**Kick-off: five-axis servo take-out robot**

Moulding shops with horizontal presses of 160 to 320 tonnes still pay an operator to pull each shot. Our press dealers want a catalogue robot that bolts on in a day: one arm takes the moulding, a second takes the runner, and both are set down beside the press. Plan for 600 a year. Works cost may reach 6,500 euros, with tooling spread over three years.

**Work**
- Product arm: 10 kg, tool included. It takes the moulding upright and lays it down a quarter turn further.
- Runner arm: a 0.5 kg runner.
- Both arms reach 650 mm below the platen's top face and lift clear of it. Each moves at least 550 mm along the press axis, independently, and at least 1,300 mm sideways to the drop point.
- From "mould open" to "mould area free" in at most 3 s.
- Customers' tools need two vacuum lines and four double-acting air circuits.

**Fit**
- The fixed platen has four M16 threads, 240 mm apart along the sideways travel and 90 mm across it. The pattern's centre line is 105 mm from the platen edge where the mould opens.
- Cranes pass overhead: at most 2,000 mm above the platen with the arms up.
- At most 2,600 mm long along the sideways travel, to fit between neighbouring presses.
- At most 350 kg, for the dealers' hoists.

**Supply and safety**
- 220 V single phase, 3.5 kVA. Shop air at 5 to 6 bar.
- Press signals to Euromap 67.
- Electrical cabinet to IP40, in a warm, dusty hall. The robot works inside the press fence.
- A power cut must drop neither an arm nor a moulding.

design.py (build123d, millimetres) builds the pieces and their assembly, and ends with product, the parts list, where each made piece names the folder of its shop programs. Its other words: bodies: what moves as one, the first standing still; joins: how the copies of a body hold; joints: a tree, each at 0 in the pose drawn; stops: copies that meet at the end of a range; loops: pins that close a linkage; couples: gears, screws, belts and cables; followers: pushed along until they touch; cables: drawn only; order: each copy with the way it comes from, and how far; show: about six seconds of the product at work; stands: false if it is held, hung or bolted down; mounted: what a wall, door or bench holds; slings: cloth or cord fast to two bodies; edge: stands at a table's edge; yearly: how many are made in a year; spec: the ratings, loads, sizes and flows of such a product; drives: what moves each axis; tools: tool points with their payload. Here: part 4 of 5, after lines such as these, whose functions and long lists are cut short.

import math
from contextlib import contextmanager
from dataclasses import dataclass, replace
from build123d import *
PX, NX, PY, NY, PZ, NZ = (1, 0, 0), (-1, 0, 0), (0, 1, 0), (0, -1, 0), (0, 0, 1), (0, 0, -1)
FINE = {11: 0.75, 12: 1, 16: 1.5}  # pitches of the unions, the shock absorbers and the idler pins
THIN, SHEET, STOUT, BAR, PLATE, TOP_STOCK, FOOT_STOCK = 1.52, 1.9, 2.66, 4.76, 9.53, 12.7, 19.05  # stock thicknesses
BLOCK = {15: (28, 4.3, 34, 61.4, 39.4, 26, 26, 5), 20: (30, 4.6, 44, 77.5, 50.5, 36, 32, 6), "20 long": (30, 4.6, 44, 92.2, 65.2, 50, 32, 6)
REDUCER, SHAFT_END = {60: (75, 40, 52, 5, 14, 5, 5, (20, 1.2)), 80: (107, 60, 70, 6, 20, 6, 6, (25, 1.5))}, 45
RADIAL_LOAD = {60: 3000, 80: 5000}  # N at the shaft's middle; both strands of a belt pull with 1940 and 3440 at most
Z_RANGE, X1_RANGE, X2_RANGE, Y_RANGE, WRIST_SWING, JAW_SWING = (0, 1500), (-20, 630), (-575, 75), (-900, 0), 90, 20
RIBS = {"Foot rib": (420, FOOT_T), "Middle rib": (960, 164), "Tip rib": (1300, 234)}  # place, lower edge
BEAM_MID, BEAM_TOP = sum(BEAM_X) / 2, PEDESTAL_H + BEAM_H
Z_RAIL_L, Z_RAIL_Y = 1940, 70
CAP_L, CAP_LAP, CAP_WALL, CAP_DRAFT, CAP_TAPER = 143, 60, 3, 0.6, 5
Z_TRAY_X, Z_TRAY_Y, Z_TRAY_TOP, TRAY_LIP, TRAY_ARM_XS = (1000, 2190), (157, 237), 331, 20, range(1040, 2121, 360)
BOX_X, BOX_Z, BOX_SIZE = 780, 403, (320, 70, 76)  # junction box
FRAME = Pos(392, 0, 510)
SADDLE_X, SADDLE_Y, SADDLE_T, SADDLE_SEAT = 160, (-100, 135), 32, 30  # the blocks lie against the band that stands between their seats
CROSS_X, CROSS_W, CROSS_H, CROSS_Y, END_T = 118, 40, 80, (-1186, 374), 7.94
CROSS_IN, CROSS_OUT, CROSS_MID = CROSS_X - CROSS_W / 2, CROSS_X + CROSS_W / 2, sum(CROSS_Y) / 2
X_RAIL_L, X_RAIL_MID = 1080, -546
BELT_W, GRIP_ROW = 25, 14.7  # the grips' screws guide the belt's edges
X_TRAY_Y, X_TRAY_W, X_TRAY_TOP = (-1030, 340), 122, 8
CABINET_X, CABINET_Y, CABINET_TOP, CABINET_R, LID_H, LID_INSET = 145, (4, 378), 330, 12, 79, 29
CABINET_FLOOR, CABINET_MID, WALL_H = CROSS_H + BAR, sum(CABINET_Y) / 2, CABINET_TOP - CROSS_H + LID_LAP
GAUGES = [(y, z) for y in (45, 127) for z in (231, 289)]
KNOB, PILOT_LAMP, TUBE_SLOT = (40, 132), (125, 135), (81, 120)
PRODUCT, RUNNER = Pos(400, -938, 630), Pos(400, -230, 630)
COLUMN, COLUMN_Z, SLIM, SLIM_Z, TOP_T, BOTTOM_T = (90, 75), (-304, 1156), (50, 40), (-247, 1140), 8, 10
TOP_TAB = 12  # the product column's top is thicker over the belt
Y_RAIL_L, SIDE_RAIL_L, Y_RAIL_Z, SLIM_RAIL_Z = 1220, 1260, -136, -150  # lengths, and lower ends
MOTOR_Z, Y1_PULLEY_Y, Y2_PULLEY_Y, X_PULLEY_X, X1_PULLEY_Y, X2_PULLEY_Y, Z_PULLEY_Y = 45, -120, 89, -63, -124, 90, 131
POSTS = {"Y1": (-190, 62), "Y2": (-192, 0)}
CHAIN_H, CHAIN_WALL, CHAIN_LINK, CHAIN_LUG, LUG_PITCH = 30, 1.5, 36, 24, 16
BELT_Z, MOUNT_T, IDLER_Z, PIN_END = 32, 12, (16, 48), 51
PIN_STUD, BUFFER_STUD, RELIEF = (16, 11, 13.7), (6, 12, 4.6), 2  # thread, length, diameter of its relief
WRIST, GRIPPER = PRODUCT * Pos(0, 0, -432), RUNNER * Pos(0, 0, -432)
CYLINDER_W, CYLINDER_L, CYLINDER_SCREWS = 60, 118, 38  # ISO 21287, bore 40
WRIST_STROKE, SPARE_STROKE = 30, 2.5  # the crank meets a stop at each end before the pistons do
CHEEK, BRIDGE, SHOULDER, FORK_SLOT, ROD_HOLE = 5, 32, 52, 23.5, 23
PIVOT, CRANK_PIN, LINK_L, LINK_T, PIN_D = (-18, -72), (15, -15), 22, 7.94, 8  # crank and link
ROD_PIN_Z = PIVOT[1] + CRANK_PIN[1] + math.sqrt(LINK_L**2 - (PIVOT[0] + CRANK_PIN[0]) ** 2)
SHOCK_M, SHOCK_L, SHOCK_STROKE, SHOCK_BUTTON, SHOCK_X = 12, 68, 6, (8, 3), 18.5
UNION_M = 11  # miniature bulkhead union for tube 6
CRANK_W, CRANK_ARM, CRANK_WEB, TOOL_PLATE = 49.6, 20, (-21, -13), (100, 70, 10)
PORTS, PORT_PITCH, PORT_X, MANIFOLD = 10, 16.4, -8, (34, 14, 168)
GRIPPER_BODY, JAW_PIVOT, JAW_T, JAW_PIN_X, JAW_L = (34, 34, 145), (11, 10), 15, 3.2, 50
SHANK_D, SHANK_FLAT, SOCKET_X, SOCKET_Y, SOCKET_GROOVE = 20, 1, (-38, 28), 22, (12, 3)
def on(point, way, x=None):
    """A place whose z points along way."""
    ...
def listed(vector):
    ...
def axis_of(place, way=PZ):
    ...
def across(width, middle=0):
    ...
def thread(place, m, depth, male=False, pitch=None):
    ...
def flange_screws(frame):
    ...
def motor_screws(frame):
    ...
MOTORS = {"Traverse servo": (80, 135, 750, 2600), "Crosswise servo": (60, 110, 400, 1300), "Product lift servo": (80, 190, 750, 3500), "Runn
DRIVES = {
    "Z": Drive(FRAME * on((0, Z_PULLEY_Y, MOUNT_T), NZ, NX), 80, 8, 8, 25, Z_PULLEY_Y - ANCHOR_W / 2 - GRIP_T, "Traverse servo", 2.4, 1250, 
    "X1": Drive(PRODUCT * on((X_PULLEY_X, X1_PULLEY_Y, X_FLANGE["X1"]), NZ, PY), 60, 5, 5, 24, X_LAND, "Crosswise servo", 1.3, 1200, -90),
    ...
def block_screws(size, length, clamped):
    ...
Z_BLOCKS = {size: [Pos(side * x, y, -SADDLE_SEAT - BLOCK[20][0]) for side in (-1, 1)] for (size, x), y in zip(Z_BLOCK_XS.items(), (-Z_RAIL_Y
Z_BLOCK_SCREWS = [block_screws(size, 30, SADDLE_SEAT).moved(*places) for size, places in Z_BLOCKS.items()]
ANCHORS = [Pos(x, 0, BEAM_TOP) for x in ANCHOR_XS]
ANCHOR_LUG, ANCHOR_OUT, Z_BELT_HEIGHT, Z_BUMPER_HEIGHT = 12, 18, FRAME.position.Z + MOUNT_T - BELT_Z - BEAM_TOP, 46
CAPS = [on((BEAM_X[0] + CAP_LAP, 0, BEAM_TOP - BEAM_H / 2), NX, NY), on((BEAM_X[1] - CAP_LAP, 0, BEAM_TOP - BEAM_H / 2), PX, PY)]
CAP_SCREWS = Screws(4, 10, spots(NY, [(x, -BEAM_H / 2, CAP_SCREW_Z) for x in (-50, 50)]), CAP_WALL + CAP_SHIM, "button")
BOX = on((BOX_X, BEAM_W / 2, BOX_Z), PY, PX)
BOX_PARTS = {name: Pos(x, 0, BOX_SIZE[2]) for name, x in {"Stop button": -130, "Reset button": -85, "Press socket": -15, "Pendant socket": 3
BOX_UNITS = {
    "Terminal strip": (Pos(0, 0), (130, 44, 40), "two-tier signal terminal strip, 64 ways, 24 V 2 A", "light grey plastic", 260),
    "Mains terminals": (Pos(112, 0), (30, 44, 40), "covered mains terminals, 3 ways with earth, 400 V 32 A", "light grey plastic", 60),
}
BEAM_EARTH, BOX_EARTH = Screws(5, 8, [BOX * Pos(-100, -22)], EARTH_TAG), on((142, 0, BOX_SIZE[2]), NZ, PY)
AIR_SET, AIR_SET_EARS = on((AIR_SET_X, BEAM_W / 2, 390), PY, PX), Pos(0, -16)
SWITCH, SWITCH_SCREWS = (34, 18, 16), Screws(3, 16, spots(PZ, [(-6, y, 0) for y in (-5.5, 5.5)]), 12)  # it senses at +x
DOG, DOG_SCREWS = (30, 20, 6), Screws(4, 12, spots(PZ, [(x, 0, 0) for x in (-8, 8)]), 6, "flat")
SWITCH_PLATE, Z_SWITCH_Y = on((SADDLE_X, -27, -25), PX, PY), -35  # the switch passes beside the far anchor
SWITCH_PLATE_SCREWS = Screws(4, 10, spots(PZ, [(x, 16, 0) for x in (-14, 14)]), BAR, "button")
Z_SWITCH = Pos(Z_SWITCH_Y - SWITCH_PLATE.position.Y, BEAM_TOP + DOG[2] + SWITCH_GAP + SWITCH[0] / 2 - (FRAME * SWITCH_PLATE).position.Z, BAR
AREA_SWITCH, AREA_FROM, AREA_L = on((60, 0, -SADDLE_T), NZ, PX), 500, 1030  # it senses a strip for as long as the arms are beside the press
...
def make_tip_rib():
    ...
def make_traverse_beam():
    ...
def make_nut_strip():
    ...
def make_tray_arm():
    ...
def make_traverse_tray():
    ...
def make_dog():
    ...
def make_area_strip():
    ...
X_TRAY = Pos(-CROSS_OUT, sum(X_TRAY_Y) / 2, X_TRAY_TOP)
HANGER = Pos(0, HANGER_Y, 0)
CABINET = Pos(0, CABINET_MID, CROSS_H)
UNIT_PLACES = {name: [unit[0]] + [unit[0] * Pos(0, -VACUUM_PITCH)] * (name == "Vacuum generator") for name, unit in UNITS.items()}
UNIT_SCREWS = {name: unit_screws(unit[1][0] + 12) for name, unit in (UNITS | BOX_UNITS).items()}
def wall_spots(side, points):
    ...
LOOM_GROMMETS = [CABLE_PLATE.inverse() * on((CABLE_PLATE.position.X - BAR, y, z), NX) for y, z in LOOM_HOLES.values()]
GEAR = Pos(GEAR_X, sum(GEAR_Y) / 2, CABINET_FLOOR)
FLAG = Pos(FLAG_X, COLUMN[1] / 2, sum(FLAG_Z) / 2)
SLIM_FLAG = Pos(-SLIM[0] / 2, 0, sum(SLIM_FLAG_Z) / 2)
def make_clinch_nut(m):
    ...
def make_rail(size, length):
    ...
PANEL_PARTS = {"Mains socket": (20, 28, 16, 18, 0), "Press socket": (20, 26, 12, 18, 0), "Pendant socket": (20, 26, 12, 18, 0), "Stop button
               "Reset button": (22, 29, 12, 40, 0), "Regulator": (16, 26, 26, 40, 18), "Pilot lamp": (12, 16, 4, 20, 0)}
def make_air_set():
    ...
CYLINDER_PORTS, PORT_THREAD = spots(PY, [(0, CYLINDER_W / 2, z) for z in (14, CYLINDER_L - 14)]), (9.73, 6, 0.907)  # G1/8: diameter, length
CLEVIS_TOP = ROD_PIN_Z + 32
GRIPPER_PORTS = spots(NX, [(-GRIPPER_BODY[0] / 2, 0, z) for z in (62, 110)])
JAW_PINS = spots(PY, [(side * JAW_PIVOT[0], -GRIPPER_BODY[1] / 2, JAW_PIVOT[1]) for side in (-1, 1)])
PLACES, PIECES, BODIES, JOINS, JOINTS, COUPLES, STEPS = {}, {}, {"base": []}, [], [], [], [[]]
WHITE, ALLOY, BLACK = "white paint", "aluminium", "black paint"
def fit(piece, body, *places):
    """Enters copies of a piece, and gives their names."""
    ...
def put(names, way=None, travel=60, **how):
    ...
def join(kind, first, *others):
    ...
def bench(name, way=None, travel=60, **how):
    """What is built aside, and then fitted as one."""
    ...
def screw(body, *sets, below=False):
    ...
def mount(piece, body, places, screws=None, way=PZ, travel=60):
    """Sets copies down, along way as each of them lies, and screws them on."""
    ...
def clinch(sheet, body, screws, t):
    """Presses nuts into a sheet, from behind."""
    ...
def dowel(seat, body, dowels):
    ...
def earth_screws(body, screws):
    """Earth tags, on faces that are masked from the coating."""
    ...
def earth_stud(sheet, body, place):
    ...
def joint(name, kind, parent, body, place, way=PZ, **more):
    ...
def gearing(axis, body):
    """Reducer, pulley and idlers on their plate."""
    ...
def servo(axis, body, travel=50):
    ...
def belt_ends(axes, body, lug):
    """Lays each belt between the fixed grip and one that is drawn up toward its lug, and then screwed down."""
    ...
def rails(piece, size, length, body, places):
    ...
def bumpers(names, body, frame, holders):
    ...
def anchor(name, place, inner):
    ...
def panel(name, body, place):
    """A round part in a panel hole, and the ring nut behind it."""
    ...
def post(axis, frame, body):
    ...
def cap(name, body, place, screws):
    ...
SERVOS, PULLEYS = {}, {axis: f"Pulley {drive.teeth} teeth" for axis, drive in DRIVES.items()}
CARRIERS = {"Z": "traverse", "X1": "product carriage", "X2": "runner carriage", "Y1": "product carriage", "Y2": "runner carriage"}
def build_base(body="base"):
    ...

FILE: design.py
def build_traverse(body="traverse"):
    anchor("Home anchor", ANCHORS[0], PX)
    with bench("crosswise frame", PX, 2100):
        saddle, = put(fit("Traverse carriage", body, FRAME))
        for dowels in (BEAM_DOWELS, Z_MOUNT_DOWELS):
            dowel(saddle, body, dowels.moved(FRAME))
        for (size, blocks), screws in zip(Z_BLOCKS.items(), Z_BLOCK_SCREWS):
            put(fit(f"Guide block {size}", body, *[FRAME * block for block in blocks]), NZ)
            screw(body, screws.moved(FRAME))
        mount("Flat proximity switch", body, [FRAME * AREA_SWITCH], SWITCH_SCREWS)
        mount("Switch plate", body, [FRAME * SWITCH_PLATE], SWITCH_PLATE_SCREWS)
        mount("Proximity switch", body, [FRAME * SWITCH_PLATE * Z_SWITCH], SWITCH_SCREWS)
        bumpers(["Bumper"], body, FRAME, [X2_HOLDER])
        with bench("Z gearing", PZ):
            put(fit("Traverse drive plate", body, FRAME))
            gearing("Z", body)
        screw(body, Z_MOUNT_SCREWS.moved(FRAME))
        mount("Near beam", body, [FRAME * Pos(CROSS_X, CROSS_MID, 0)])
        mount("Far beam", body, [FRAME * Pos(-CROSS_X, CROSS_MID, 0)])
        screw(body, *[screws.moved(FRAME) for screws in BEAM_SCREWS])
        rails("Crosswise rail", 20, X_RAIL_L, body, [FRAME * rail for rail in X_RAILS])
        put(fit("Slot nut", body, *[FRAME * place * Pos(0, 0, -3) for place in X_TRAY_SCREWS.places]), NY, 1400)
        mount("Crosswise dog", body, [FRAME * X_DOGS["X2"]], X_DOG_SCREWS)
        with bench("crosswise tray", NX):
            tray, = put(fit("Crosswise tray", body, FRAME * X_TRAY))
            for axis in ("X1", "X2"):
                clinch(tray, body, CHAINS[axis].screws[0], SHEET)
        mount("Chain hanger", body, [FRAME * HANGER], way=NZ)
        mount("Plate grommet", body, [FRAME * Pos(*CABLE_HOLE[:2], 0)], way=NZ, travel=10)
        screw(body, X_TRAY_SCREWS.moved(FRAME), HANGER_SCREWS.moved(FRAME))
        mount("Rear plate", body, [FRAME * END_PLATES[1]], END_SCREWS)
    anchor("Far anchor", ANCHORS[1], NX)
    belt_ends(["Z"], "base", ANCHOR_LUG)

def build_cabinet(body="traverse"):
    def units(names):
        for name in names:
            mount(name, body, [FRAME * place for place in UNIT_PLACES[name]], UNIT_SCREWS[name])

    with bench("cabinet floor", PZ, 220):
        floor, = put(fit("Cabinet floor", body, FRAME * CABINET))
        mount("Plate grommet", body, [FRAME * Pos(*CABLE_HOLE[:2], CABINET_FLOOR)], travel=10)
        with bench("gear plate", PZ):
            plate, = put(fit("Gear plate", body, FRAME * GEAR))
            join("press", plate, *mount("Standoff", body, [FRAME * BOARD * place * Pos(0, 0, -BOARD_POST) for place in BOARD_SCREWS.places], way=NZ, travel=15))
            units(GEAR_UNITS[-2:])  # on the door's side
            earth_screws(body, EARTH_SCREWS.moved(FRAME))
        screw(body, GEAR_SCREWS.moved(FRAME))
        units(GEAR_UNITS[:-2])
        earth_screws(body, FLOOR_EARTH.moved(FRAME))
        place = FRAME * UNITS["Drive unit"][0]
        with bench("drive unit", PZ, 260):
            put(fit("Drive unit", body, place))
            earth_screws(body, DRIVE_EARTH.moved(place))
        screw(body, UNIT_SCREWS["Drive unit"].moved(place))
        units(FLOOR_UNITS[1:])
        corners = [Pos(x * SEAL_CORNER[0], y * SEAL_CORNER[1]) * Rot(0, 0, 90 * k) for k, (x, y) in enumerate(((1, 1), (-1, 1), (-1, -1), (1, -1)))]
        join("glue", floor, *mount("Floor seal", body, [FRAME * CABINET * corner for corner in corners]))
    screw(body, FLOOR_SCREWS.moved(FRAME))
    servo("Z", body, 260)
    mount("Relay board", body, [FRAME * BOARD], BOARD_SCREWS)
    put(fit("Stud", body, *[FRAME * place * Pos(0, 0, PILLAR_STUDS.clamped) for place in PILLAR_STUDS.places]), PZ)
    put(fit("Pillar", body, *[FRAME * Pos(x, y, CABINET_FLOOR) for x, y in PILLARS]), PZ)
    with bench("cabinet wall", PZ, 280):
        wall, = put(fit("Cabinet wall", body, FRAME * CABINET))
        on_wall = lambda points: [FRAME * CABINET * place for place in wall_spots(1, points)]
        join("snap", wall, *mount("Pressure switch", body, on_wall(GAUGES), travel=40))
        for name, place in zip(("Regulator", "Pilot lamp"), on_wall([KNOB, PILOT_LAMP])):
            panel(name, body, place)
        mount("Slot plug", body, on_wall([TUBE_SLOT]), travel=10)
        mount("Vent filter", body, [FRAME * OUTLET], travel=20)
        mount("Fan", body, [FRAME * FAN], FAN_SCREWS)
        mount("Seam strip", body, [FRAME * seam for seam in SEAMS], SEAM_SCREWS[1], NZ, 20)
        earth_stud(wall, body, FRAME * WALL_EARTH)
    mount("Cable plate", body, [FRAME * CABLE_PLATE], CABLE_PLATE_SCREWS)
    mount("Plate grommet", body, [FRAME * CABLE_PLATE * place for place in LOOM_GROMMETS], travel=10)
    with bench("cabinet door", NX):
        door, = put(fit("Cabinet door", body, FRAME * CABINET))
        earth_stud(door, body, FRAME * DOOR_EARTH)
        clinch(door, body, INLET_SCREWS.moved(FRAME * INLET), THIN)
        mount("Vent filter", body, [FRAME * INLET], INLET_SCREWS, travel=20)
    screw(body, *[screws.moved(FRAME) for screws in (*WALL_SCREWS.values(), WALL_END_SCREWS, SEAM_SCREWS[-1].moved(*SEAMS))])


def build_runner(body="runner carriage", arm="runner arm"):
    with bench("runner arm unit", NY, 1150):
        deck, = put(fit("Runner carriage", body, RUNNER))
        for dowels in (SLIM_GUIDE_DOWELS, Y2_MOUNT_DOWELS):
            dowel(deck, body, dowels.moved(RUNNER))
        put(fit("Guide block 20", body, *[RUNNER * block for block in RUNNER_BLOCKS]), NZ)
        screw(body, DECK_SCREWS.moved(*RUNNER_BLOCKS).moved(RUNNER))
        mount("Runner guide", body, [RUNNER], SLIM_GUIDE_SCREWS, NZ, 200)
        with bench("Y2 gearing", PZ, 100):
            put(fit("Runner drive plate", body, RUNNER))
            gearing("Y2", body)
        screw(body, Y2_MOUNT_SCREWS.moved(RUNNER))
        with bench("runner column", NY, 100):
            put(fit("Runner column", arm, RUNNER))
            rails("Vertical rail", 15, Y_RAIL_L, arm, [RUNNER * Y2_RAIL])
            put(fit("Guide block 15", body, *[RUNNER * block for block in Y2_BLOCKS]), NZ, 420)
            bumpers(["Bumper"] * 2, arm, RUNNER, Y2_HOLDERS)
            mount("Runner top", arm, [RUNNER * Pos(0, 0, SLIM_Z[1])])
            mount("Gripper socket", arm, [RUNNER * Pos(0, 0, SLIM_Z[0])], way=NZ)
            mount("Runner chain bracket", arm, [RUNNER * SLIM_FLAG], way=NX)
            screw(arm, *[screws.moved(RUNNER) for screws in (SLIM_TOP_SCREWS, SOCKET_SCREWS, SLIM_FLAG_SCREWS)])
            mount("Runner dog", arm, [RUNNER * Y2_DOG], Y2_DOG_SCREWS)
        screw(body, GUIDE_SCREWS.moved(*Y2_BLOCKS).moved(RUNNER))
        belt_ends(["Y2"], arm, TOP_T)
        with bench("X2 gearing", NZ, 140):
            put(fit("Shallow cradle", body, DRIVES["X2"].place))
            gearing("X2", body)
        screw(body, CRADLE_SCREWS["X2"].moved(RUNNER))
        servo("X2", body)
        servo("Y2", body)
        mount("Chain guard", body, [RUNNER * GUARD], GUARD_SCREWS)
        mount("Flat proximity switch", body, [RUNNER * X2_SWITCH], SWITCH_SCREWS, travel=30)
        post("Y2", RUNNER, body)
    with bench("gripper", NZ):
        GRIPPER_DRIVE[:] = put([*fit("Gripper cylinder", arm, GRIPPER), *fit("Gripper piston", "gripper piston", GRIPPER)])
        for name, side in (("right jaw", 1), ("left jaw", -1)):
            place = GRIPPER * on((side * JAW_PIVOT[0], 0, JAW_PIVOT[1]), (0, -side, 0), (side, 0, 0))
            put(fit("Jaw", name, place), (side, 0, 0), 30)
            joint(name, "hinge", arm, name, place)
            LOOPS.append({"between": [name, "gripper piston"], "type": "slot", "at": listed((GRIPPER * Pos(side * JAW_PIN_X, 0, JAW_PIVOT[1])).position), "axis": list(PY), "along": list(PX)})
        put(fit("Jaw pin", arm, *[GRIPPER * pin for pin in JAW_PINS]), NY, 40)
        put(fit("E-clip 3.2", arm, *[GRIPPER * pin * Pos(0, 0, GRIPPER_BODY[1] + 0.1) * Rot(0, 0, -90) for pin in JAW_PINS]), NZ, 15)
    put(fit("Set screw", arm, *[RUNNER * place * Pos(0, 0, -SHANK_FLAT) for place in SET_SCREWS]), NY, 20)


def build_wrist(arm="product arm"):
    rod_pin, crank_pin = WRIST * Pos(0, 0, ROD_PIN_Z), WRIST * CRANK * Pos(0, *CRANK_PIN)
    along_x = lambda place, start: place * on((start, 0, 0), PX)
    with bench("wrist", NZ):
        WRIST_DRIVE[:] = put([*fit("Wrist cylinder", arm, WRIST), *fit("Wrist piston", "wrist piston", WRIST)])
        mount("Wrist flange", arm, [WRIST * Pos(0, 0, CYLINDER_L)])
        screw(arm, CYLINDER_TOP_SCREWS.moved(WRIST))
        mount("Clevis", "wrist piston", [rod_pin], way=NZ, travel=25)
        lean = (crank_pin.position - rod_pin.position).normalized()
        put(fit("Wrist link", "wrist link", on((rod_pin.position + crank_pin.position) / 2, PX, lean)), NZ, 30)
        put(fit("Clevis pin", "wrist piston", along_x(rod_pin, -8)), NX, 25)
        put(fit("E-clip 6", "wrist piston", along_x(rod_pin, 8.1)), NY, 20)
        housing, = mount("Wrist housing", arm, [WRIST], HOUSING_SCREWS, NZ, 110)
        with bench("crank", NY):
            crank, = put(fit("Wrist crank", "tool", WRIST * CRANK))
            for start, way in ((-CRANK_W / 2, NX), (CRANK_W / 2 - 12, PX)):  # once pressed in, both bores are sized in line to 8.04 with a burnishing mandrel
                join("press", crank, *put(fit("Bush", "tool", along_x(WRIST * CRANK, start)), way, 20))
        join("press", housing, *put(fit("Pivot pin", arm, along_x(WRIST * CRANK, -CYLINDER_W / 2)), PX, 70))
        join("press", crank, *put(fit("Crank pin", "tool", along_x(crank_pin, -CRANK_ARM / 2)), PX, 70))
        for (name, place), out, angle, way in zip(SHOCKS.items(), (0, SHOCK_STROKE), (0, WRIST_SWING), (NZ, PZ)):
            plunger = f"{name} plunger"
            nose, rod = put([*fit("Shock absorber", arm, WRIST * place), *fit("Shock absorber plunger", plunger, WRIST * place * Pos(0, 0, out))], axis_of(place, way), 90)
            joint(plunger, "slide", arm, plunger, WRIST * place, range=[-out, SHOCK_STROKE - out])
            FOLLOWERS.append({"joint": plunger, "between": [rod, crank], "toward": 1})
            STOPS.append({"joint": "wrist", "at": angle, "between": [crank, nose]})
        mount("Lock nut M12", arm, [WRIST * SHOCK_SEATS[0]], travel=20)
        mount("Brass-tipped set screw", arm, [WRIST * SHOCK_LOCK * Pos(0, 0, 0.5)], travel=15)
        mount("Speed controller", arm, [WRIST * port for port in CYLINDER_PORTS], travel=15)
        dowel(crank, "tool", TOOL_DOWELS.moved(WRIST * TOOL))
        mount("Tool plate", "tool", [WRIST * TOOL], TOOL_SCREWS)
    screw(arm, BOTTOM_SCREWS.moved(PRODUCT))
    with bench("port bar", NX):
        put(fit("Port bar", arm, WRIST * MANIFOLD_PLACE))
        put(fit("Push-in union", arm, *[WRIST * MANIFOLD_PLACE * on((PORT_X, -MANIFOLD[1] / 2, z), NY) for z in PORT_ZS]), NY, 30)
    screw(arm, MANIFOLD_SCREWS.moved(WRIST))
    joint("wrist", "hinge", arm, "tool", WRIST * CRANK, PX, range=[0, WRIST_SWING])
    joint("wrist link", "hinge", "tool", "wrist link", crank_pin, PX)
    joint("wrist piston", "slide", arm, "wrist piston", rod_pin, range=[0, WRIST_STROKE])
    LOOPS.append({"between": ["wrist link", "wrist piston"], "at": listed(rod_pin.position), "axis": list(PX)})


def build_product(body="product carriage", arm="product arm"):
    with bench("product arm unit", NY, 400):
        deck, = put(fit("Product carriage", body, PRODUCT))
        for dowels in (SIDE_GUIDE_DOWELS, Y1_MOUNT_DOWELS):
            dowel(deck, body, dowels.moved(PRODUCT))
        mount("Cover lug", body, [PRODUCT * lug for lug in COVER_LUGS], LUG_SCREW)
        put(fit("Guide block 20", body, *[PRODUCT * block for block in PRODUCT_BLOCKS]), NZ)
        screw(body, DECK_SCREWS.moved(*PRODUCT_BLOCKS).moved(PRODUCT))
        mount("Side guide", body, [PRODUCT], SIDE_GUIDE_SCREWS, NZ, 200)
        mount("Front guide", body, [PRODUCT], FRONT_GUIDE_SCREWS, PZ, 140)
        with bench("Y1 gearing", PZ, 200):
            put(fit("Product drive plate", body, PRODUCT))
            gearing("Y1", body)
        screw(body, Y1_MOUNT_SCREWS.moved(PRODUCT))
        with bench("product column", PY, 170):
            put(fit("Product column", arm, PRODUCT))
            rails("Side rail", 15, SIDE_RAIL_L, arm, [PRODUCT * Y1_RAILS[0]])
            rails("Vertical rail", 15, Y_RAIL_L, arm, [PRODUCT * Y1_RAILS[1]])
            put(fit("Guide block 15", body, *[PRODUCT * block for blocks in Y1_BLOCKS for block in blocks]), NZ, 500)
            bumpers(["Rubber bumper", "Bumper"], arm, PRODUCT, Y1_HOLDERS)
            mount("Product top", arm, [PRODUCT * Pos(0, 0, COLUMN_Z[1])])
            with bench("chain bracket", PY):
                clinch(*put(fit("Product chain bracket", arm, PRODUCT * FLAG)), arm, CHAINS["Y1"].screws[1], STOUT)
            screw(arm, TOP_SCREWS.moved(PRODUCT), FLAG_SCREWS.moved(PRODUCT))
            mount("Dog", arm, [PRODUCT * Y1_DOG], DOG_SCREWS)
        screw(body, *[GUIDE_SCREWS.moved(*blocks).moved(PRODUCT) for blocks in Y1_BLOCKS])
        belt_ends(["Y1"], arm, TOP_TAB)
        with bench("X1 gearing", path=[[0, 0, -30], [0, -150, 0]]):
            put(fit("Deep cradle", body, DRIVES["X1"].place))
            gearing("X1", body)
        screw(body, CRADLE_SCREWS["X1"].moved(PRODUCT))
        servo("X1", body)
        servo("Y1", body)
        mount("Flat proximity switch", body, [PRODUCT * place for place in X1_SWITCHES], SWITCH_SCREWS, travel=30)
        mount("Proximity switch", body, [PRODUCT * Y1_SWITCH], SWITCH_SCREWS, travel=30)
        mount("Chain strap", body, [PRODUCT * STRAP], STRAP_SCREWS)
        mount("Buffer rod", body, [PRODUCT * BUFFER_ROD], travel=20)
        mount("Bumper", body, [PRODUCT * BUFFER_ROD * Pos(0, 0, BUFFER_L)], travel=15)
        post("Y1", PRODUCT, body)
    build_wrist()


def close_up(body="traverse"):
    belt_ends(["X1", "X2"], body, END_T)
    put(fit("Crosswise dog", body, FRAME * X_DOGS["X1"]), NZ, 150)
    screw(body, X_DOG_SCREWS.moved(FRAME * X_DOGS["X1"]), below=True)
    with bench("front plate", NY):
        put(fit("Front plate", body, FRAME * END_PLATES[0]))
        mount("Stop rod", body, [FRAME * STOP_ROD], travel=20)
        mount("Bumper", body, [FRAME * STOP_ROD * Pos(0, 0, STOP_L)], travel=15)
    screw(body, END_SCREWS.moved(FRAME * END_PLATES[0]))
    lug = CHAINS["X2"].screws[1].places
    mount("Chain spacer", "runner carriage", [on((lug[0].position + lug[1].position) / 2, NX, PY)], travel=20)
    for axis, ends in CHAIN_ENDS.items():
        put(fit(f"{axis} drag chain", ends[0], CHAINS[axis].place), in_place="threaded")
        for end, screws in zip(ends, CHAINS[axis].screws):
            screw(end, screws)
    for place in CAPS:
        cap("Traverse cap", "base", place, CAP_SCREWS)
    cap("Crosswise cap", body, FRAME * NOSE, NOSE_SCREWS)
    with bench("hood", PZ, 100):
        clinch(*put(fit("Runner hood", "runner carriage", RUNNER)), "runner carriage", SWITCH_SCREWS.moved(RUNNER * Y2_SWITCH), THIN)
    screw("runner carriage", HOOD_SCREWS.moved(RUNNER))
    mount("Proximity switch", "runner carriage", [RUNNER * Y2_SWITCH], SWITCH_SCREWS)
    mount("Cable clamp", "product carriage", [PRODUCT * CABLE_CLAMP], CABLE_CLAMP_SCREW, travel=30)
    put(fit("Product cover", "product carriage", PRODUCT), path=[[0, 0, 150], [0, -300, 0]])
    screw("product carriage", COVER_SCREW.moved(*COVER_LUGS).moved(PRODUCT))
    mount("Cabinet lid", body, [FRAME * Pos(0, CABINET_MID, CABINET_TOP)])
    for piece, z in (("Sleeve", 0), ("Washer M6", CAP_WALL)):
        put(fit(piece, body, *[FRAME * place * Pos(0, 0, z) for place in LID_SCREWS.places]), PZ)
    screw(body, LID_SCREWS.moved(FRAME))


LOOPS, FOLLOWERS, STOPS, WRIST_DRIVE, GRIPPER_DRIVE = [], [], [], [], []
CHAIN_ENDS = {"Z": ("base", "traverse"), "X1": ("traverse", "product carriage"), "X2": ("traverse", "runner carriage"), "Y1": ("product carriage", "product arm"), "Y2": ("runner carriage", "runner arm")}
JAW_STROKE = round((JAW_PIVOT[0] - JAW_PIN_X) * math.tan(math.radians(JAW_SWING)), 1)
joint("Z", "slide", "base", "traverse", Pos(FRAME.position.X, 0, BEAM_TOP), PX, range=list(Z_RANGE))
# The two crosswise ranges overlap: the controller keeps the arms apart, with a buffer between them
joint("X1", "slide", "traverse", "product carriage", PRODUCT, PY, range=list(X1_RANGE), after={"X2": X2_RANGE[1]})
joint("X2", "slide", "traverse", "runner carriage", RUNNER, PY, range=list(X2_RANGE), after={"X1": X1_RANGE[0]})
joint("Y1", "slide", "product carriage", "product arm", PRODUCT, range=list(Y_RANGE))
joint("Y2", "slide", "runner carriage", "runner arm", RUNNER, range=list(Y_RANGE))
joint("gripper", "slide", "runner arm", "gripper piston", GRIPPER, NZ, range=[0, JAW_STROKE])
build_base()
build_traverse()
build_cabinet()
build_runner()
build_product()
close_up()


# ================================================================ parts list
def made(material, finish, *names):
    for name in names:
        PIECES[name] = {"folder": name.lower().replace(" ", "_"), "material": material, "finish": finish}


def bought(what, finish, material, grams, *names, **more):
    """The first name takes the threads, if a unit comes in several pieces."""
    for name, mass in zip(names, grams if isinstance(grams, tuple) else [grams] * len(names)):
        PIECES[name] = {"bought": what, "finish": finish, "material": material, **({"grams": mass} if mass else {}), **(more if name == names[0] else {})}


made("mild steel S235", "light grey paint", "Foot", "Pedestal side", "Pedestal top", "Belly plate", *RIBS)
made("mild steel S235", WHITE, "Traverse beam", "Tray arm", "Chain hanger", "Cabinet floor", "Cable plate", "Chain guard")
made("mild steel S235", "zinc steel", "Nut strip", "Switch plate", "Chain strap", "Gear plate", "Runner dog", "Area strip", "Seam strip")
made("steel DC01", WHITE, "Traverse tray", "Junction box", "Crosswise tray", "Cabinet wall", "Cabinet door", "Runner hood", "Product chain bracket", "Runner chain bracket")
made("steel DC01", "zinc steel", "Crosswise dog")
made("steel DC01", "#1c2f66 paint", "Chain post")
made("steel C45", "blackened steel", "Dog", "Idler pin", "Buffer rod", "Stop rod", "Wrist link", "Jaw")
made("aluminium 6063-T6", WHITE, "Near beam", "Far beam", "Product column", "Runner column")
made("aluminium 6061-T6", ALLOY, "Home anchor", "Far anchor", "Idler", "Large idler", "Bearing spacer", "Coarse toothed plate", "Fine toothed plate", "Double toothed plate", "Clamp block", "Tension block", "Double clamp block",
     "Fine tension block", "Chain spacer", "Traverse carriage", "Traverse drive plate", "Front plate", "Rear plate", "Pillar", "Product carriage", "Runner carriage", "Deep cradle", "Shallow cradle",
     "Side guide", "Front guide", "Product drive plate", "Runner drive plate", "Cover lug", "Bumper holder", "Wrist flange", "Wrist housing", "Wrist crank", "Port bar", "Gripper socket")
made("aluminium 6061-T6", WHITE, "Runner guide")
made("aluminium 6061-T6", BLACK, "Product top", "Runner top", "Tool plate")
made("ABS", "white plastic", "Traverse cap", "Crosswise cap", "Cabinet lid", "Product cover")
made("FR4", "green plastic", "Relay board")
PIECES["Idler pin"]["threads"] = [thread(Location(), *PIN_STUD[:2], True, FINE[PIN_STUD[0]])]
PIECES["Buffer rod"]["threads"] = PIECES["Stop rod"]["threads"] = [thread(Location(), *BUFFER_STUD[:2], male=True)]
PIECES["Front plate"]["threads"] = [thread(END_PLATES[0].inverse() * STOP_ROD, 6, END_T)]
PIECES["Wrist housing"]["threads"] = [thread(seat, SHOCK_M, depth, pitch=FINE[SHOCK_M]) for seat, depth in zip(SHOCK_SEATS, (CYLINDER_W, SHOULDER))]
PIECES["Port bar"]["threads"] = [thread(on((PORT_X, -MANIFOLD[1] / 2, z), NY), UNION_M, MANIFOLD[1], pitch=FINE[UNION_M]) for z in PORT_ZS]
PIECES["Product carriage"]["threads"] = [thread(BUFFER_ROD, 6, 14)]
for name, axis, frame in (("Traverse drive plate", "Z", FRAME), ("Product drive plate", "Y1", PRODUCT), ("Runner drive plate", "Y2", RUNNER),
                          ("Deep cradle", "X1", DRIVES["X1"].place), ("Shallow cradle", "X2", DRIVES["X2"].place)):
    PIECES[name]["threads"] = [thread(frame.inverse() * DRIVES[axis].place * pin, PIN_STUD[0], MOUNT_T, pitch=FINE[PIN_STUD[0]]) for pin in DRIVES[axis].pins]

for name, what in {"Bearing outer ring": "BEARING 6004", "Bearing inner ring": "BEARING 6004", "E-clip 6": "DIN6799 6", "Stud": "ROD M6x25", "Set screw": "ISO4026 M6x12",
                   "Standoff": "STANDOFF M3x12", "Earth stud": "STUD M5x10", "Clinch nut M3": "CLINCH M3", "Clinch nut M4": "CLINCH M4", "Nut M5": "ISO4032 M5", "Lock nut M6": "ISO4035 M6",
                   "Washer M4": "ISO7089 M4", "Washer M6": "ISO7089 M6", "Pivot pin": "ISO2338 8x60", "Crank pin": "ISO2338 8x20", "E-clip 3.2": "DIN6799 3.2"}.items():
    PIECES[name] = {"bought": what}
for name, size, length in (("Traverse rail", 20, Z_RAIL_L), ("Crosswise rail", 20, X_RAIL_L), ("Vertical rail", 15, Y_RAIL_L), ("Side rail", 15, SIDE_RAIL_L)):
    bought(f"profile rail {size} x {length}", "steel", "bearing steel 100Cr6", round(length * {15: 1.45, 20: 2.21}[size]), name)
for size, grams in ((15, 180), (20, 300), ("20 long", 390)):
    bought(f"recirculating ball block, size {size}, for profile rail", "blackened steel", "bearing steel 100Cr6", grams, f"Guide block {size}", threads=block_screws(size, 0, 0).threads(BLOCK[size][7]))
for name, (frame, _, watts, grams) in MOTORS.items():
    brake = ", holding brake 4.5 N m 24 V 10 W" * ("lift" in name)
    bought(f"AC servo motor {frame} frame 220 V {watts} W 3000 rpm, absolute encoder{brake}", BLACK, "aluminium 6063-T6", (grams * 0.75, grams * 0.25), name, name + " rotor")

for axis, drive in DRIVES.items():
    frame, name = drive.frame, f"Reducer {drive.frame} i{drive.ratio}"
    bought(f"planetary reducer {frame} frame, ratio {drive.ratio}, output on taper roller bearings, radial load {RADIAL_LOAD[frame]} N", ALLOY, "alloy steel 42CrMo4", {60: (650, 120, 230), 80: (1500, 250, 550)}[frame], name, name + " input", name + " output",
           threads=flange_screws(frame).threads(13) + motor_screws(frame).moved(Pos(0, 0, -REDUCER[frame][0])).threads(15))
    PIECES[name + " output"]["threads"] = [thread(Pos(0, 0, SHAFT_END), REDUCER[frame][6], 2.5 * REDUCER[frame][6])]
    bought(f"parallel key DIN 6885 {REDUCER[frame][5]} x {REDUCER[frame][5]} x 25", "steel", "steel C45", None, f"Key {frame}")
    bought(f"large or penny washer M{REDUCER[frame][6]}, {REDUCER[frame][7][0]} x {REDUCER[frame][7][1]}, zinc steel", "zinc steel", "mild steel S235", None, f"Large washer M{REDUCER[frame][6]}")
    bought(f"flanged timing pulley, {drive.teeth} teeth of {drive.pitch} mm, keyed bore {REDUCER[frame][4]}", ALLOY, "aluminium 6061-T6", None, PULLEYS[axis])
    for part in ("belt", "belt loop"):
        bought(f"open {axis} timing belt, polyurethane with high-flex steel cords, {drive.pitch} mm pitch, {BELT_W} wide", "white plastic", "TPU", None, f"{axis} {part}", flexible=True)
    bought(f"drag chain {CHAIN_H} x {CHAINS[axis].width} for {axis}, with end links and their combs for cable ties", "black plastic", "PA6", None, f"{axis} drag chain",
           flexible=True)
for name, (_, _, what, finish, grams) in (UNITS | BOX_UNITS).items():
    bought(what, finish, "aluminium 6061-T6" if name in UNITS else "PA6", grams, name)
PIECES["Drive unit"]["threads"] = DRIVE_EARTH.threads()
bought("urethane buffer 25 x 20 with M6 stud", "orange plastic", "TPU", 16, "Bumper", threads=[thread(Location(), 6, 7.5, male=True)])
bought("rubber buffer 25 x 20 with M6 stud", "black rubber", "rubber NR", 16, "Rubber bumper", threads=PIECES["Bumper"]["threads"])
bought("inductive proximity switch 24 V 10 mA, PNP normally open, output to 200 mA, square, sensing 5 at its end", "yellow plastic", "PBT-GF30", 35, "Proximity switch")
bought("inductive proximity switch 24 V 10 mA, PNP normally open, output to 200 mA, square, sensing 5 at its top", "yellow plastic", "PBT-GF30", 35, "Flat proximity switch")
bought("spacer sleeve 6.4 x 8 x 3", "zinc steel", "mild steel S235", None, "Sleeve")
bought("slot nut M5 for slot 8", "zinc steel", "mild steel S235", None, "Slot nut", threads=[thread(Location(), 5, 5)])
bought("fan 80 x 25, 24 V 2 W", "black plastic", "PBT-GF30", 85, "Fan", threads=FAN_SCREWS.threads(12))
bought("digital pressure and vacuum switch 24 V 1 W, panel mount", "light grey plastic", "PBT-GF30", 45, "Pressure switch")
bought("miniature pressure regulator 0 to 7 bar, panel mount", "orange plastic", "PA6", 90, "Regulator")
bought("pilot lamp 24 V 0.3 W, panel mount", "dark grey plastic", "PC", 8, "Pilot lamp")
bought("mains connector 3 poles 250 V 25 A, panel mount", "dark grey plastic", "PA6", 45, "Mains socket")
bought("circular connector 26 poles 24 V 2 A, panel mount", "dark grey plastic", "PA6", 45, "Press socket", "Pendant socket")
bought("emergency stop button, two breaking contacts 24 V 3 A", "red plastic", "PA6", 60, "Stop button")
bought("reset push button, one making contact 24 V 3 A", "blue plastic", "PA6", 40, "Reset button")
for name, (m, _, _, behind, _) in PANEL_PARTS.items():
    PIECES[name]["threads"] = [thread(Location(), m, min(behind, 14), male=True)]
    bought(f"ring nut M{m} x 1 for panel parts", "brass", "brass C360", None, f"Ring nut M{m}", threads=[thread(Pos(0, 0, 4), m, 4)])
bought("earth ring terminal M5 for 2.5 mm2", "zinc steel", "copper", None, "Earth tag")
bought(f"P-shaped cable clamp for a bundle of {CLAMP_BORE}, {CLAMP_W} wide, for an M4 screw", "black plastic", "PA6", None, "Cable clamp")
bought("cable entry grommet 44 for 1.5 sheet, with a sealing and gripping insert", "black rubber", "rubber EPDM", None, "Grommet")
bought("cable entry grommet 44 for 4.8 plate, with a sealing and gripping insert", "black rubber", "rubber EPDM", None, "Plate grommet")
bought("oblong blanking grommet 20 x 7 for 1.5 sheet", "black rubber", "rubber EPDM", None, "Slot plug")
bought("self-adhesive foam strip 8 x 8, cut to length", "black rubber", "rubber EPDM", 1, "Box seal")
bought("self-adhesive foam strip 12.5 x 12.5, cut to length", "black rubber", "rubber EPDM", 1, "Floor seal")
bought("fan filter 80 with mat, IP40", "black plastic", "ABS", 25, "Vent filter")
bought("external circlip DIN 471 20 x 1.2", "blackened steel", "spring steel", None, "Circlip 20")
bought("filter regulator G1/4 with gauge and lockable dump valve, 10 bar", "light grey plastic", "aluminium A380", 540, "Air set")
bought("tandem compact air cylinder ISO 21287, bore 40, stroke 35, 10 bar, with two reed switches 24 V", ALLOY, "aluminium 6063-T6", (700, 190), "Wrist cylinder", "Wrist piston",
       threads=[t for screws in (CYLINDER_TOP_SCREWS, HOUSING_SCREWS, MANIFOLD_SCREWS) for t in screws.threads()] + [thread(port, PORT_THREAD[0], PORT_THREAD[1] + 2, pitch=PORT_THREAD[2]) for port in CYLINDER_PORTS])
PIECES["Wrist piston"]["threads"] = [thread(Pos(0, 0, CLEVIS_TOP), 8, 14, male=True)]
bought("clevis DIN 71752 8 x 16", "zinc steel", "free-cutting steel 11SMnPb30", None, "Clevis", threads=[thread(Pos(0, 0, 32), 8, 16)])
bought("headed and grooved pin 8 x 16", "zinc steel", "steel C45", None, "Clevis pin")
bought("headed and grooved pin 4 x 34", "zinc steel", "steel C45", None, "Jaw pin")
bought("wrapped PTFE-lined bush 8 x 10 x 12", "bronze", "phosphor bronze", None, "Bush")
bought("shock absorber M12 x 1 with stop sleeve and return spring, stroke 6, 8 J", "blackened steel", "steel C45", (40, 5), "Shock absorber", "Shock absorber plunger",
       threads=[thread(Location(), SHOCK_M, SHOCK_L, True, FINE[SHOCK_M])])
bought("lock nut M12 x 1, 14 across flats", "blackened steel", "steel C45", None, "Lock nut M12", threads=[thread(Pos(0, 0, 4), SHOCK_M, 4, pitch=FINE[SHOCK_M])])
bought("set screw M5 x 6 with brass tip", "blackened steel", "steel C45", None, "Brass-tipped set screw", threads=[thread(Location(), 5, 6, male=True)])
bought("speed controller with pilot-operated check valve, G1/8 to tube 6, 10 bar", "black plastic", "PBT-GF30", 35, "Speed controller", threads=[thread(Location(), *PORT_THREAD[:2], True, PORT_THREAD[2])])
bought("miniature push-in bulkhead union M11 x 0.75 for tube 6, 10 bar", "black plastic", "PBT-GF30", 12, "Push-in union", threads=[thread(Location(), UNION_M, MANIFOLD[1], True, FINE[UNION_M])])
bought("sprue gripper tandem air cylinder, bore 25, with a teachable position sensor 24 V that repeats to 0.1", ALLOY, "aluminium 6061-T6", (320, 60), "Gripper cylinder", "Gripper piston")


def servo_drive(axis):
    """The force at the belt, from the motor's torque through the reducer at 95%."""
    drive = DRIVES[axis]
    rated = round(drive.torque * drive.ratio * 0.95 / drive.radius * 1000)
    return {"joint": axis, "by": SERVOS[axis], "rated": rated, "peak": 3 * rated, "speed": drive.speed, "brake": "lift" in drive.motor}


# ================================================================ cables and tubes
# They run in the chains, columns and covers, and in the open from each chain's end to its motors, switches and ports. They are tied to the combs of every end link.
# Supply rails:
#   220 V 16 A: mains socket, covered terminals, traverse chain, C16 breaker, filter, contactor, drive unit; all in 2.5 mm2. The earth wire runs beside them to the gear plate,
#     and from there the drive unit, floor, wall and door have an earth wire each; beam and junction box have theirs from the terminals, and the carriages that of their motors.
#   24 V 6.3 A: power supply, fed behind the breaker through its own 3.15 A fuse; it serves the controller in the drive unit, the safety relay, relay board, fan and switches.
#   Air 6 bar: air set with its dump valve, traverse chain, valve manifold; from there the wrist, the gripper and four gripping circuits (through the regulator),
#     and the two vacuum generators with their suction circuits. The pressure switches watch both pressures and both vacuums. Without air, the check valves hold the wrist.
# Each servo has its own stage in the drive unit (750 W: 4.2 A, peak 12.6 A; 400 W: 2.6 A, peak 7.8 A), a power cable of 4 x 0.75 mm2 and an encoder cable.
# The two lift brakes (24 V 0.4 A each) are switched by the relay board, over two more cores of their power cables.
# The seven proximity switches, the wrist's reed switches, the gripper's sensor and the pressure switches go to the drive unit's inputs; the valves, lamp and fan to its outputs.
# Stop: both contacts of the stop button, in series with those of press and pendant, are the two channels of the safety relay. Its instant contact makes the controller
#   brake all axes, and passes the stop on to the press. 0.5 s later its delayed contacts open both torque-off inputs of the drive unit and the board's SAFE rail,
#   which drops the contactor, both brakes and the valves; all valves are bistable, so grip, vacuum and wrist hold. It closes again only on the reset button,
#   through the contactor's mirror contact and the braking resistor's cut-out; that cut-out also lies in the lead of the contactor's coil.
# Press (Euromap 67): mould open, mould closed, gate closed, ejector back and forward and automatic go to the drive unit's inputs. The board gives enable mould close,
#   enable mould open, ejector forward and back, and mould area free. That last contact is closed only while the program allows it, SAFE is live,
#   and either both arm-up switches or the area switch hold their own force-guided relays; the controller reads all four back.
CABLES = []
POWER, ENCODER, SENSOR, TUBE, FINE_TUBE, WIRE = (9, "black rubber"), (6, "black rubber"), (3, "dark grey plastic"), (6, "black plastic"), (4, "black plastic"), (4, "dark grey plastic")
EARTH, MAINS, SIGNAL = (3.5, "green plastic"), (9.5, "black rubber"), (7, "dark grey plastic")


def along(body, frame, *points):
    return [(body, (frame * Pos(point)).position) for point in points]


def rounded(radius, corners):
    """(body, point, heading) through the corners, each of them eased by an arc."""
    legs = [b[1] - a[1] for a, b in zip(corners, corners[1:])]
    line = [(*corners[0], legs[0].normalized())]
    for k, ((body, corner), a, b) in enumerate(zip(corners[1:], legs, legs[1:])):
        ease = min(radius * math.tan(math.radians(a.get_angle(b)) / 2), a.length * (0.49 if k else 0.9), b.length * (0.49 if k < len(legs) - 2 else 0.9))
        line += [(body, corner - a.normalized() * ease, a.normalized())] + [(body, corner + b.normalized() * ease, b.normalized())] * (ease > 0.1)
    return [*line, (*corners[-1], legs[-1].normalized())]


def through_chain(axis):
    chain, (fixed, moving) = CHAINS[axis], CHAIN_ENDS[axis]
    r = chain.radius - CHAIN_H / 2
    stops = [(fixed, (-chain.fixed, -r), 0), (fixed, (0, -r), 0), (fixed, (r, 0), 90), (moving, (0, r), 180), (moving, (-chain.moving - 2, r), 180)]
    return [(body, (chain.place * Pos(point)).position, Vector(axis_of(chain.place * Rot(0, 0, turn), PX))) for body, point, turn in stops]


def beside(line, shift, start=0):
    """A line that keeps abreast of this one; the shift holds at its point start, and turns with every bend."""
    moved = {}
    for order in (range(start, len(line)), range(start, -1, -1)):
        now, heading = Vector(shift), line[start][2]
        for k in order:
            body, point, way = line[k]
            now, heading = now - (heading + way) * (now.dot(way) / (1 + heading.dot(way))), way
            moved[k] = body, point + now, way
    return [moved[k] for k in sorted(moved)]


def onward(line, radius, corners):
    """Goes on from a line's end: first straight, as far as the first corner lies ahead."""
    body, point, way = line[-1]
    ahead = point + way * max((corners[0][1] - point).dot(way), radius / 2)
    return line + rounded(radius, [(body, point), (body, ahead), *corners[(corners[0][1] - ahead).length < 2 * radius / 3:]])[1:]


def backward(line):
    return [(body, point, -way) for body, point, way in line[::-1]]


def lay(kind, line=(), head=(), tail=()):
    radius = 3.2 * kind[0]
    if not line:
        line = rounded(radius, head)
    elif head:
        line = backward(onward(backward(line), radius, head[::-1]))
    line = onward(line, radius, tail) if tail else line
    CABLES.append({"d": kind[0], "finish": kind[1], "through": [[body, listed(point), listed(way)] for body, point, way in line]})


def inside(*points):
    return along("traverse", FRAME, *points)


def plugs(axis):
    """Where the power and the encoder plug of a servo stand, in the servo's own frame."""
    frame, length, _, _ = MOTORS[DRIVES[axis].motor]
    return frame / 2, (17 - length * 0.62, 9 - length)


def to_plug(axis, k, side=0):
    """The last corner and the end of a motor cable, from straight ahead of its plug or from one side."""
    face, zs = plugs(axis)
    ends = [(side * 36, face + 5, zs[k]), (side * 11, face + 5, zs[k])] if side else [(0, face + 36, zs[k]), (0, face + 11, zs[k])]
    return along(CARRIERS[axis], DRIVES[axis].motor_place, *ends)


DRIVE_TOP, DRIVE_FRONT, VALVE_TOP, OVER = CABINET_FLOOR + 225, 240, CABINET_FLOOR + 62, 360


def from_socket(axis, k):
    x, y = -64 + 32 * ("X2", "X1", "Z", "Y2", "Y1").index(axis), 254 + 24 * k
    return inside((x, y, DRIVE_TOP + 8), (x, y, OVER))


def to_board(plug, z=OVER - 12, pin=0):
    """The way to a plug of the relay board, from the height z behind the door."""
    x, y, at = (BOARD * Pos(*BOARD_PLUGS[plug], BOARD_SIZE[2] + 12) * Pos(2.5 + 5 * pin, 0)).position
    return inside((x - 21, y, z), (x - 21, y, at), (x, y, at))


def from_tag(body, place, lead=14):
    return along(body, place, (18, 0, 2), (18 + lead, 0, 2))


def crosswise_loom(axis, hole, aside=0):
    """From over the drive unit down behind the door, out through a grommet, and along the tray into the chain."""
    (y, z), chain = LOOM_HOLES[hole], beside(through_chain(axis), (aside, 0, 0))
    x = chain[0][1].X - FRAME.position.X
    floor = X_TRAY_TOP + CHAIN_H / 2
    return rounded(32, inside((-80, y, OVER), (-113, y, OVER), (-113, y, z), (min(x, -190), y, z), (x, y, floor), (x, y - 90, floor))) + chain


def lay_supply():
    (x, y, _), top, out = CABLE_HOLE, Z_TRAY_TOP + CHAIN_H / 2, BOX_SIZE[0] / 2
    loom = onward(through_chain("Z"), 24, inside((20, y, -18), (x, y, -18), (x, y, 110)))
    in_box = lambda *points: along("base", BOX, *points)
    to_tray = lambda v, shift: in_box((out - 10, v, 30), (out + 40, v, 30)) + along("base", Location(), (1110, HANGER_Y + shift, top))
    from_strip = lambda v, shift: in_box((65, v, 30), (84, v, 49), (130, v, 49)) + to_tray(v, shift)
    lay(MAINS, beside(loom, (0, -12, 0)), in_box((127, 10, 20)) + to_tray(10, -12), inside((x, y - 12, 170), (-62, 186, 168), (-62, 90, 168), (-26, 84, 215), (-26, 60, 237)))
    lay((9, "dark grey plastic"), loom, from_strip(-10, 0), inside((x, y, 185), (x, DRIVE_FRONT, 185)))  # the press's signals, and the pendant's supply and data
    lay((10, "blue plastic"), beside(loom, (0, 12, 0)), along("base", AIR_SET, (35, 0, 32), (110, 0, 32)) + along("base", Location(), (560, HANGER_Y + 12, top)),
        inside((x, y + 12, 160), (72, y + 12, 160), (72, 148, 135)))
    over_gear = lambda v: inside((x - 8, y + v, 135), (14, y + v, 200), (14, y + v, OVER - 20))
    lay(SIGNAL, beside(loom, (0, -6, 8)), from_strip(-2, -6), over_gear(-6) + to_board("press", OVER - 20, 3))
    lay(SIGNAL, beside(loom, (0, 6, 8)), from_strip(5, 6), over_gear(6) + inside((-128, y + 6, OVER - 20), (-128, y + 6, 212), (-122, 150, 212), (-122, 150, 200)))  # both stop channels, and reset
    lay(EARTH, beside(loom, (0, -6, -8)), in_box((127, 17, 20)) + to_tray(17, -6), inside((x + 8, y - 6, 150), (x + 8, 204, 160), (-50, 204, 160)) + from_tag("traverse", FRAME * EARTH_SCREWS.places[3])[::-1])
    lay(EARTH, head=from_tag("base", BEAM_EARTH.places[0]) + in_box((-68, -28, 8), (84, -28, 8), (97, -14, 12)))
    lay(EARTH, head=from_tag("base", BOX * BOX_EARTH * Pos(0, 0, THIN), 10) + in_box((142, 28, 30), (127, 16, 12)))
    for name, place in BOX_PARTS.items():
        at, z = place.position.X, BOX_SIZE[2] - PANEL_PARTS[name][3]
        if name.endswith("button"):
            lay((5, "black rubber"), head=in_box((at, 0, z), (at, 0, z - 14), (-65, 0, z - 14)))
        else:
            lay(MAINS if name == "Mains socket" else SIGNAL, head=in_box((at, 0, z), (at, 0, 40)))


def lay_cabinet():
    hop = lambda a, b, z=OVER - 12: inside(a, (*a[:2], z), (*b[:2], z), b)
    tag = lambda place: from_tag("traverse", FRAME * place)
    floor, wall, drive, _, door = map(tag, EARTH_SCREWS.places)
    lay(MAINS, head=hop((-26, 68, 293), (-112, 205, 188)))  # breaker to filter
    lay(MAINS, head=inside((-112, 205, 112), (-112, 242, 112), (-100, 242, OVER - 12), (-14, 207, OVER - 12), (-14, 207, 292)))  # filter to contactor
    lay(MAINS, head=inside((-14, 207, 238), (-14, 207, 210), (-14, DRIVE_FRONT, 210)))  # contactor to drive unit
    lay(WIRE, head=inside((-26, 50, 293), (-26, 50, 318), (-8, 50, 318), (-8, 50, 210), (-34, 60, 210), (-34, 60, 190)))  # breaker to fuse
    lay(WIRE, head=inside((-34, 60, 134), (-34, 60, 104), (-66, 110, 104), (-66, 110, 182.5)))  # fuse to power supply
    lay(EARTH, head=floor + inside((-50, 204, 100), (-50, 36, 100), (-8, 36, 92)) + tag(FLOOR_EARTH.places[0])[::-1])
    lay(EARTH, head=drive + inside((-60, 225, 146)) + tag(UNITS["Drive unit"][0] * DRIVE_EARTH.places[0])[::-1])
    for start, way, place in ((wall, inside((-60, 233, 152), (102, 233, 152)), WALL_EARTH), (door, [], DOOR_EARTH)):
        lay(EARTH, head=start + way + tag(place * Pos(0, 0, THIN))[::-1])
    lay(WIRE, head=inside((-66, 120, 307.5), (-66, 120, OVER - 12)) + to_board("supply"))
    lay(WIRE, head=hop((-66, 140, 307.5), (-78, 300, DRIVE_TOP)))  # 24 V to the controller
    lay(WIRE, head=hop((-66, 160, 307.5), (-122, 66, 200), OVER - 6))  # and to the safety relay
    lay(WIRE, head=inside((-40, 222, 304), (-40, 222, OVER - 12)) + to_board("contactor and valves"))
    lay(WIRE, head=hop((-40, 196, 304), (-122, 130, 200), OVER - 6))  # mirror contact
    lay(WIRE, head=inside((-122, 100, 200), (-122, 100, 212)) + to_board("safety relay", 212))
    for plug, z in (("controller", 206), ("switches", 214)):
        lay(SIGNAL, head=inside((-85, 246, z), (-132, 246, z)) + to_board(plug, z, 2))
    lay(SIGNAL, head=inside((-85, 246, 170), (-128, 246, 170), (-128, 157, 170)))  # stop input and torque-off
    for k, axis in enumerate(("Y1", "Y2")):  # into the plugs of the lift servos
        lay(SENSOR, head=[(body, point + Vector(7, 0, 0)) for body, point in from_socket(axis, 0)] + to_board("brakes", OVER, 2 * k))
    lay((5, "black rubber"), head=inside((50, 355, 105), (100, 355, 105), (100, 330, 140), (85, 315, 140)))  # braking resistor
    lay(SENSOR, head=inside((-50, 355, 105), (-104, 350, 105), (-104, 244, 320), (-40, 214, 330), (-40, 214, 304)))  # its cut-out
    for x, finish in ((-30, "red plastic"), (-27, "black plastic")):  # fan
        lay((2, finish), head=inside((x, 364, 275), (x, 364, OVER - 30), (x, 296, OVER - 30), (x, 296, DRIVE_TOP)))
    lay((5, "dark grey plastic"), head=inside((88, 140, VALVE_TOP), (88, 140, 185), (70, 200, 185), (70, DRIVE_FRONT, 185)))  # valves
    lay(WIRE, head=inside((88, 40, VALVE_TOP), (88, 40, OVER - 12)) + to_board("contactor and valves", pin=2))
    for k in (0, 1):
        lay((POWER, ENCODER)[k], head=from_socket("Z", k) + inside((14 * k, 44 + 11 * k, OVER)) + to_plug("Z", k))
        lay(FINE_TUBE, head=hop((56 + 12 * k, 142, VALVE_TOP), vacuum_port(k, -10), 176))
    back = CABINET_X - 26
    for k, (y, z) in enumerate(GAUGES):
        source = vacuum_port(k - 2, 10) if k > 1 else (88, 58 + 14 * k, VALVE_TOP)
        lay(FINE_TUBE, head=inside(source, (*source[:2], z - 40), (90, y, z - 6), (back, y, z - 6)))
        lay(SENSOR, head=inside((back, y, z + 6), (100, y, z + 6), (100, 215, z + 6 - 3 * k), (78, 222, z + 6 - 3 * k), (78, DRIVE_FRONT, z + 6 - 3 * k)))
    for z in across(9, KNOB[1]):  # to the regulator and back
        lay(FINE_TUBE, head=inside((94, KNOB[0], z), (CABINET_X - 40, KNOB[0], z)))
    lay(SENSOR, head=inside((CABINET_X - 20, *PILOT_LAMP), (105, *PILOT_LAMP), (105, 215, 150), (78, 222, 150), (78, DRIVE_FRONT, 150)))
    edge, ledge, rear = SADDLE_X + 6, CROSS_OUT + 6, SADDLE_Y[1] + 6  # the traverse's switch cables cross the belt and the bumpers on top of the carriage plate
    from_limit = along("traverse", FRAME * SWITCH_PLATE * Z_SWITCH, (-17, 0, 8), (-36, 0, 8))
    from_area = along("traverse", FRAME * AREA_SWITCH, (-17, 0, 8), (-28, 0, 8)) + inside((10, Z_SWITCH_Y, -36), (-edge, Z_SWITCH_Y, -36), (-edge, Z_SWITCH_Y, 5))
    for side, way in ((1, from_limit), (-1, from_area)):
        x, y = CABLE_HOLE[0] + side * 14, CABLE_HOLE[1] - 4
        lay(SENSOR, head=way + inside((side * ledge, Z_SWITCH_Y, 2), (side * ledge, rear, 2), (side * ledge, rear + 12, -8), (side * 46, rear + 12, -8), (side * 46, y - 22, -8), (x, y, -8), (x, y, 130), (x, DRIVE_FRONT, 130)))


def lay_carriage(cross, lift, motor_ways, switch_ways, aside=0):
    """The cables of a carriage's two servos and its switches; gives the loom's middle line."""
    loom = crosswise_loom(cross, cross, aside)
    end = len(loom) - 1
    for (axis, k, side), way in zip(((cross, 0, -1), (cross, 1, -1), (lift, 0, 1), (lift, 1, 1)), motor_ways):
        lay((POWER, ENCODER)[k], beside(loom, ((side * 5, 0, -7), (side * 9, 0, 1))[k], end), from_socket(axis, k), way)
    for k, (u, way) in enumerate(zip((-3.5, 3.5, 0), switch_ways)):
        lay(SENSOR, beside(loom, (u, 0, 0), end), from_input(LOOM_HOLES[cross][0], k), way)
    return loom


def from_input(y, k):
    x, y = -40 + 14 * k, 266 + (y > 290) * 26
    return inside((x, y, DRIVE_TOP), (x, y, OVER))


def from_valve(k, y):
    x, at = 58 + 9 * (k % 4), 44 + 14.5 * (k // 4 + 1) + 44 * (y < 290)
    return inside((x, at, VALVE_TOP), (x, at, OVER + 6), (x, y, OVER + 6), (20, y, OVER + 4))


def vacuum_port(k, aside=0):
    x, y, z = UNIT_PLACES["Vacuum generator"][k].position
    return x, y + aside, z + UNITS["Vacuum generator"][1][2]


def from_vacuum(k, y):
    x, at, z = vacuum_port(k)
    return inside((x, at, z), (x, at, OVER + 6), (x, y, OVER + 6), (0, y, OVER + 4))


def to_switch(body, place, *before):
    return [*before, *along(body, place, (-30, 0, 8), (-17, 0, 8))]


def lay_product(body="product carriage", arm="product arm"):
    on_deck = lambda *points: along(body, PRODUCT, *points)
    _, eye_y, eye_z = (CABLE_CLAMP * CLAMP_EYE).position
    motor_ys, sensor_zs = (eye_y - ENCODER[0] / 2, eye_y + POWER[0] / 2), across(10, eye_z)
    over_pulley = lambda k: on_deck((-160, -8 - 10 * k, 84), (-92 + 10 * k, -8 - 10 * k, 100), (-92 + 10 * k, motor_ys[k], eye_z), (66, motor_ys[k], eye_z), (100, -146 - 9 * k, 102), (200, -150 - 7 * k, 94))
    under_deck = lambda k, y: on_deck((-160, 4, 93), (-100, 4, 106), (-100, eye_y + 2, sensor_zs[k]), (60, eye_y + 2, sensor_zs[k]), (58, -66 - 4 * k, 110), (58, -66 - 4 * k, -18 - 4 * k), (58, y, -18 - 4 * k), (70, y, -18 - 4 * k))
    lay_carriage("X1", "Y1", [on_deck((-160, 4, 84), (-63, 4, 70 + 40 * k)) + to_plug("X1", k) for k in (0, 1)] + [over_pulley(k) + to_plug("Y1", k, 1) for k in (0, 1)],
                 [to_switch(body, PRODUCT * Y1_SWITCH, *on_deck((-160, 0, 93), (-130, 0, 80), (-130, 0, 8))),
                  *[under_deck(k, place.position.Y + 12) for k, place in enumerate(X1_SWITCHES)]], aside=15)
    loom = crosswise_loom("X1", "tubes", -13)  # the tubes lie beside the cables, behind a divider
    start = len(loom) - 1
    post, (x, _, upper), (_, y, lower) = POSTS["Y1"], *[hole.position for hole in TUBE_HOLES]
    tubes = onward(loom, 28, on_deck((-197, 14, 93), (-100, 14, 93), (-100, post[1], 93), (post[0] + CHAIN_H / 2, post[1], 93), (post[0] + CHAIN_H / 2, post[1], 135)))
    tubes = onward(tubes + through_chain("Y1"), 28, along(arm, PRODUCT, (23, post[1], 585), (x, post[1], 525), (x, post[1], upper), (x, y, upper), (x, y, lower), (-80, y, lower), (-80, y, lower - 34)))
    ends = [WRIST * MANIFOLD_PLACE * on((PORT_X, MANIFOLD[1] / 2 + 8, z), PY) for z in PORT_ZS] + [WRIST * port * on((-22, 0, 14), NX) for port in CYLINDER_PORTS]
    below, door = along(arm, PRODUCT, (-80, y, lower - 44)), LOOM_HOLES["tubes"][0]
    for k, end in enumerate(ends):  # two suction circuits, four gripping circuits, and the wrist's cylinder
        source = from_vacuum(k, door) if k < 2 else from_valve(k - 2, door)
        lay(TUBE, beside(tubes, (7 * (k % 4) - 10.5, 0, 7 * (k // 4) - 8), start), source, below + along(arm, end, (0, 0, 26), (0, 0, 0)))
    for port, other in (CYLINDER_PORTS, CYLINDER_PORTS[::-1]):  # each check valve is opened by the other line
        lay(FINE_TUBE, head=along(arm, WRIST * port, (16, 0, 14), (28, 0, 14)) + along(arm, WRIST * other, (28, 0, 38), (-30, 0, 38), (-30, 0, 14)))
    lay(SENSOR, beside(tubes, (0, 0, 11), start), from_input(0, 5), below + along(arm, WRIST, (-40, 52, 60), (-6, 46, 60), (-6, CYLINDER_W / 2, 60)))


def lay_runner(body="runner carriage", arm="runner arm"):
    on_deck = lambda *points: along(body, RUNNER, *points)
    to_lift = lambda k: on_deck((-243, 139 + 7 * k, 84), (-40, 139 + 7 * k, 90), (0, 119 + 8 * k, 91), (80, 119 + 8 * k, 91))
    loom = lay_carriage("X2", "Y2", [on_deck((-243, X2_PULLEY_Y, 84)) + to_plug("X2", k) for k in (0, 1)] + [to_lift(k) + to_plug("Y2", k, -1) for k in (0, 1)],
                        [to_switch(body, RUNNER * Y2_SWITCH, *on_deck((-243, 154, 95), (42, 154, 100), (42, 154, 168))),
                         to_switch(body, RUNNER * X2_SWITCH, *on_deck((-243, 154, 93), (-150, 145, 2), (60, 145, 2), (77, 154, 2), (77, 154, -20)))])
    start = len(loom) - 1
    post, (upper, lower) = POSTS["Y2"][0] + CHAIN_H / 2, [hole.position.Z for hole in SLIM_TUBE_HOLES]
    tubes = onward(beside(loom, (0, 0, 7), start), 18, on_deck((-243, 48, 100), (-125, 48, 100), (-125, 0, 100), (post, 0, 100), (post, 0, 130)))
    tubes = onward(tubes + through_chain("Y2"), 16, along(arm, RUNNER, (-42, 0, upper), (-2, 0, upper), (-2, 0, lower), (-56, 0, lower), (-56, 0, lower - 60)))
    ends = [GRIPPER * port * Pos(0, 0, 12) for port in GRIPPER_PORTS] + [GRIPPER * on((-GRIPPER_BODY[0] / 2, 0, 132), NX)]
    for k, (kind, shift, end) in enumerate(zip((FINE_TUBE, FINE_TUBE, SENSOR), ((-2.1, 0, 1), (2.1, 0, 1), (0, 0, -2.2)), ends)):
        lay(kind, beside(tubes, shift, start), from_valve(k, LOOM_HOLES["X2"][0]) if k < 2 else from_input(0, 4), along(arm, end, (0, 0, 28 if k < 2 else 40), (0, 0, 0)))


lay_supply()
lay_cabinet()
lay_product()
lay_runner()


def copies(piece, part):
    return [place * part for place in PLACES[piece]]


if __name__ == "__main__":
    assembly = Compound(children=[
        *copies("Foot", make_foot()),  # Foot
        *copies("Pedestal side", make_pedestal_side()),  # Pedestal side
        *copies("Foot rib", make_foot_rib()),  # Foot rib
        *copies("Middle rib", make_middle_rib()),  # Middle rib
        *copies("Tip rib", make_tip_rib()),  # Tip rib

        *copies("Pedestal top", make_pedestal_top()),  # Pedestal top
        *copies("Belly plate", make_belly_plate()),  # Belly plate
        *copies("Traverse beam", make_traverse_beam()),  # Traverse beam
        *copies("Nut strip", make_nut_strip()),  # Nut strip
        *copies("Traverse rail", make_rail(20, Z_RAIL_L)),  # Traverse rail
        *copies("Dog", make_dog()),  # Dog
        *copies("Area strip", make_area_strip()),  # Area strip
        *copies("Tray arm", make_tray_arm()),  # Tray arm
        *copies("Traverse tray", make_traverse_tray()),  # Traverse tray
        *copies("Clinch nut M4", make_clinch_nut(4)),  # Clinch nut M4
        *copies("Air set", make_air_set()),  # Air set
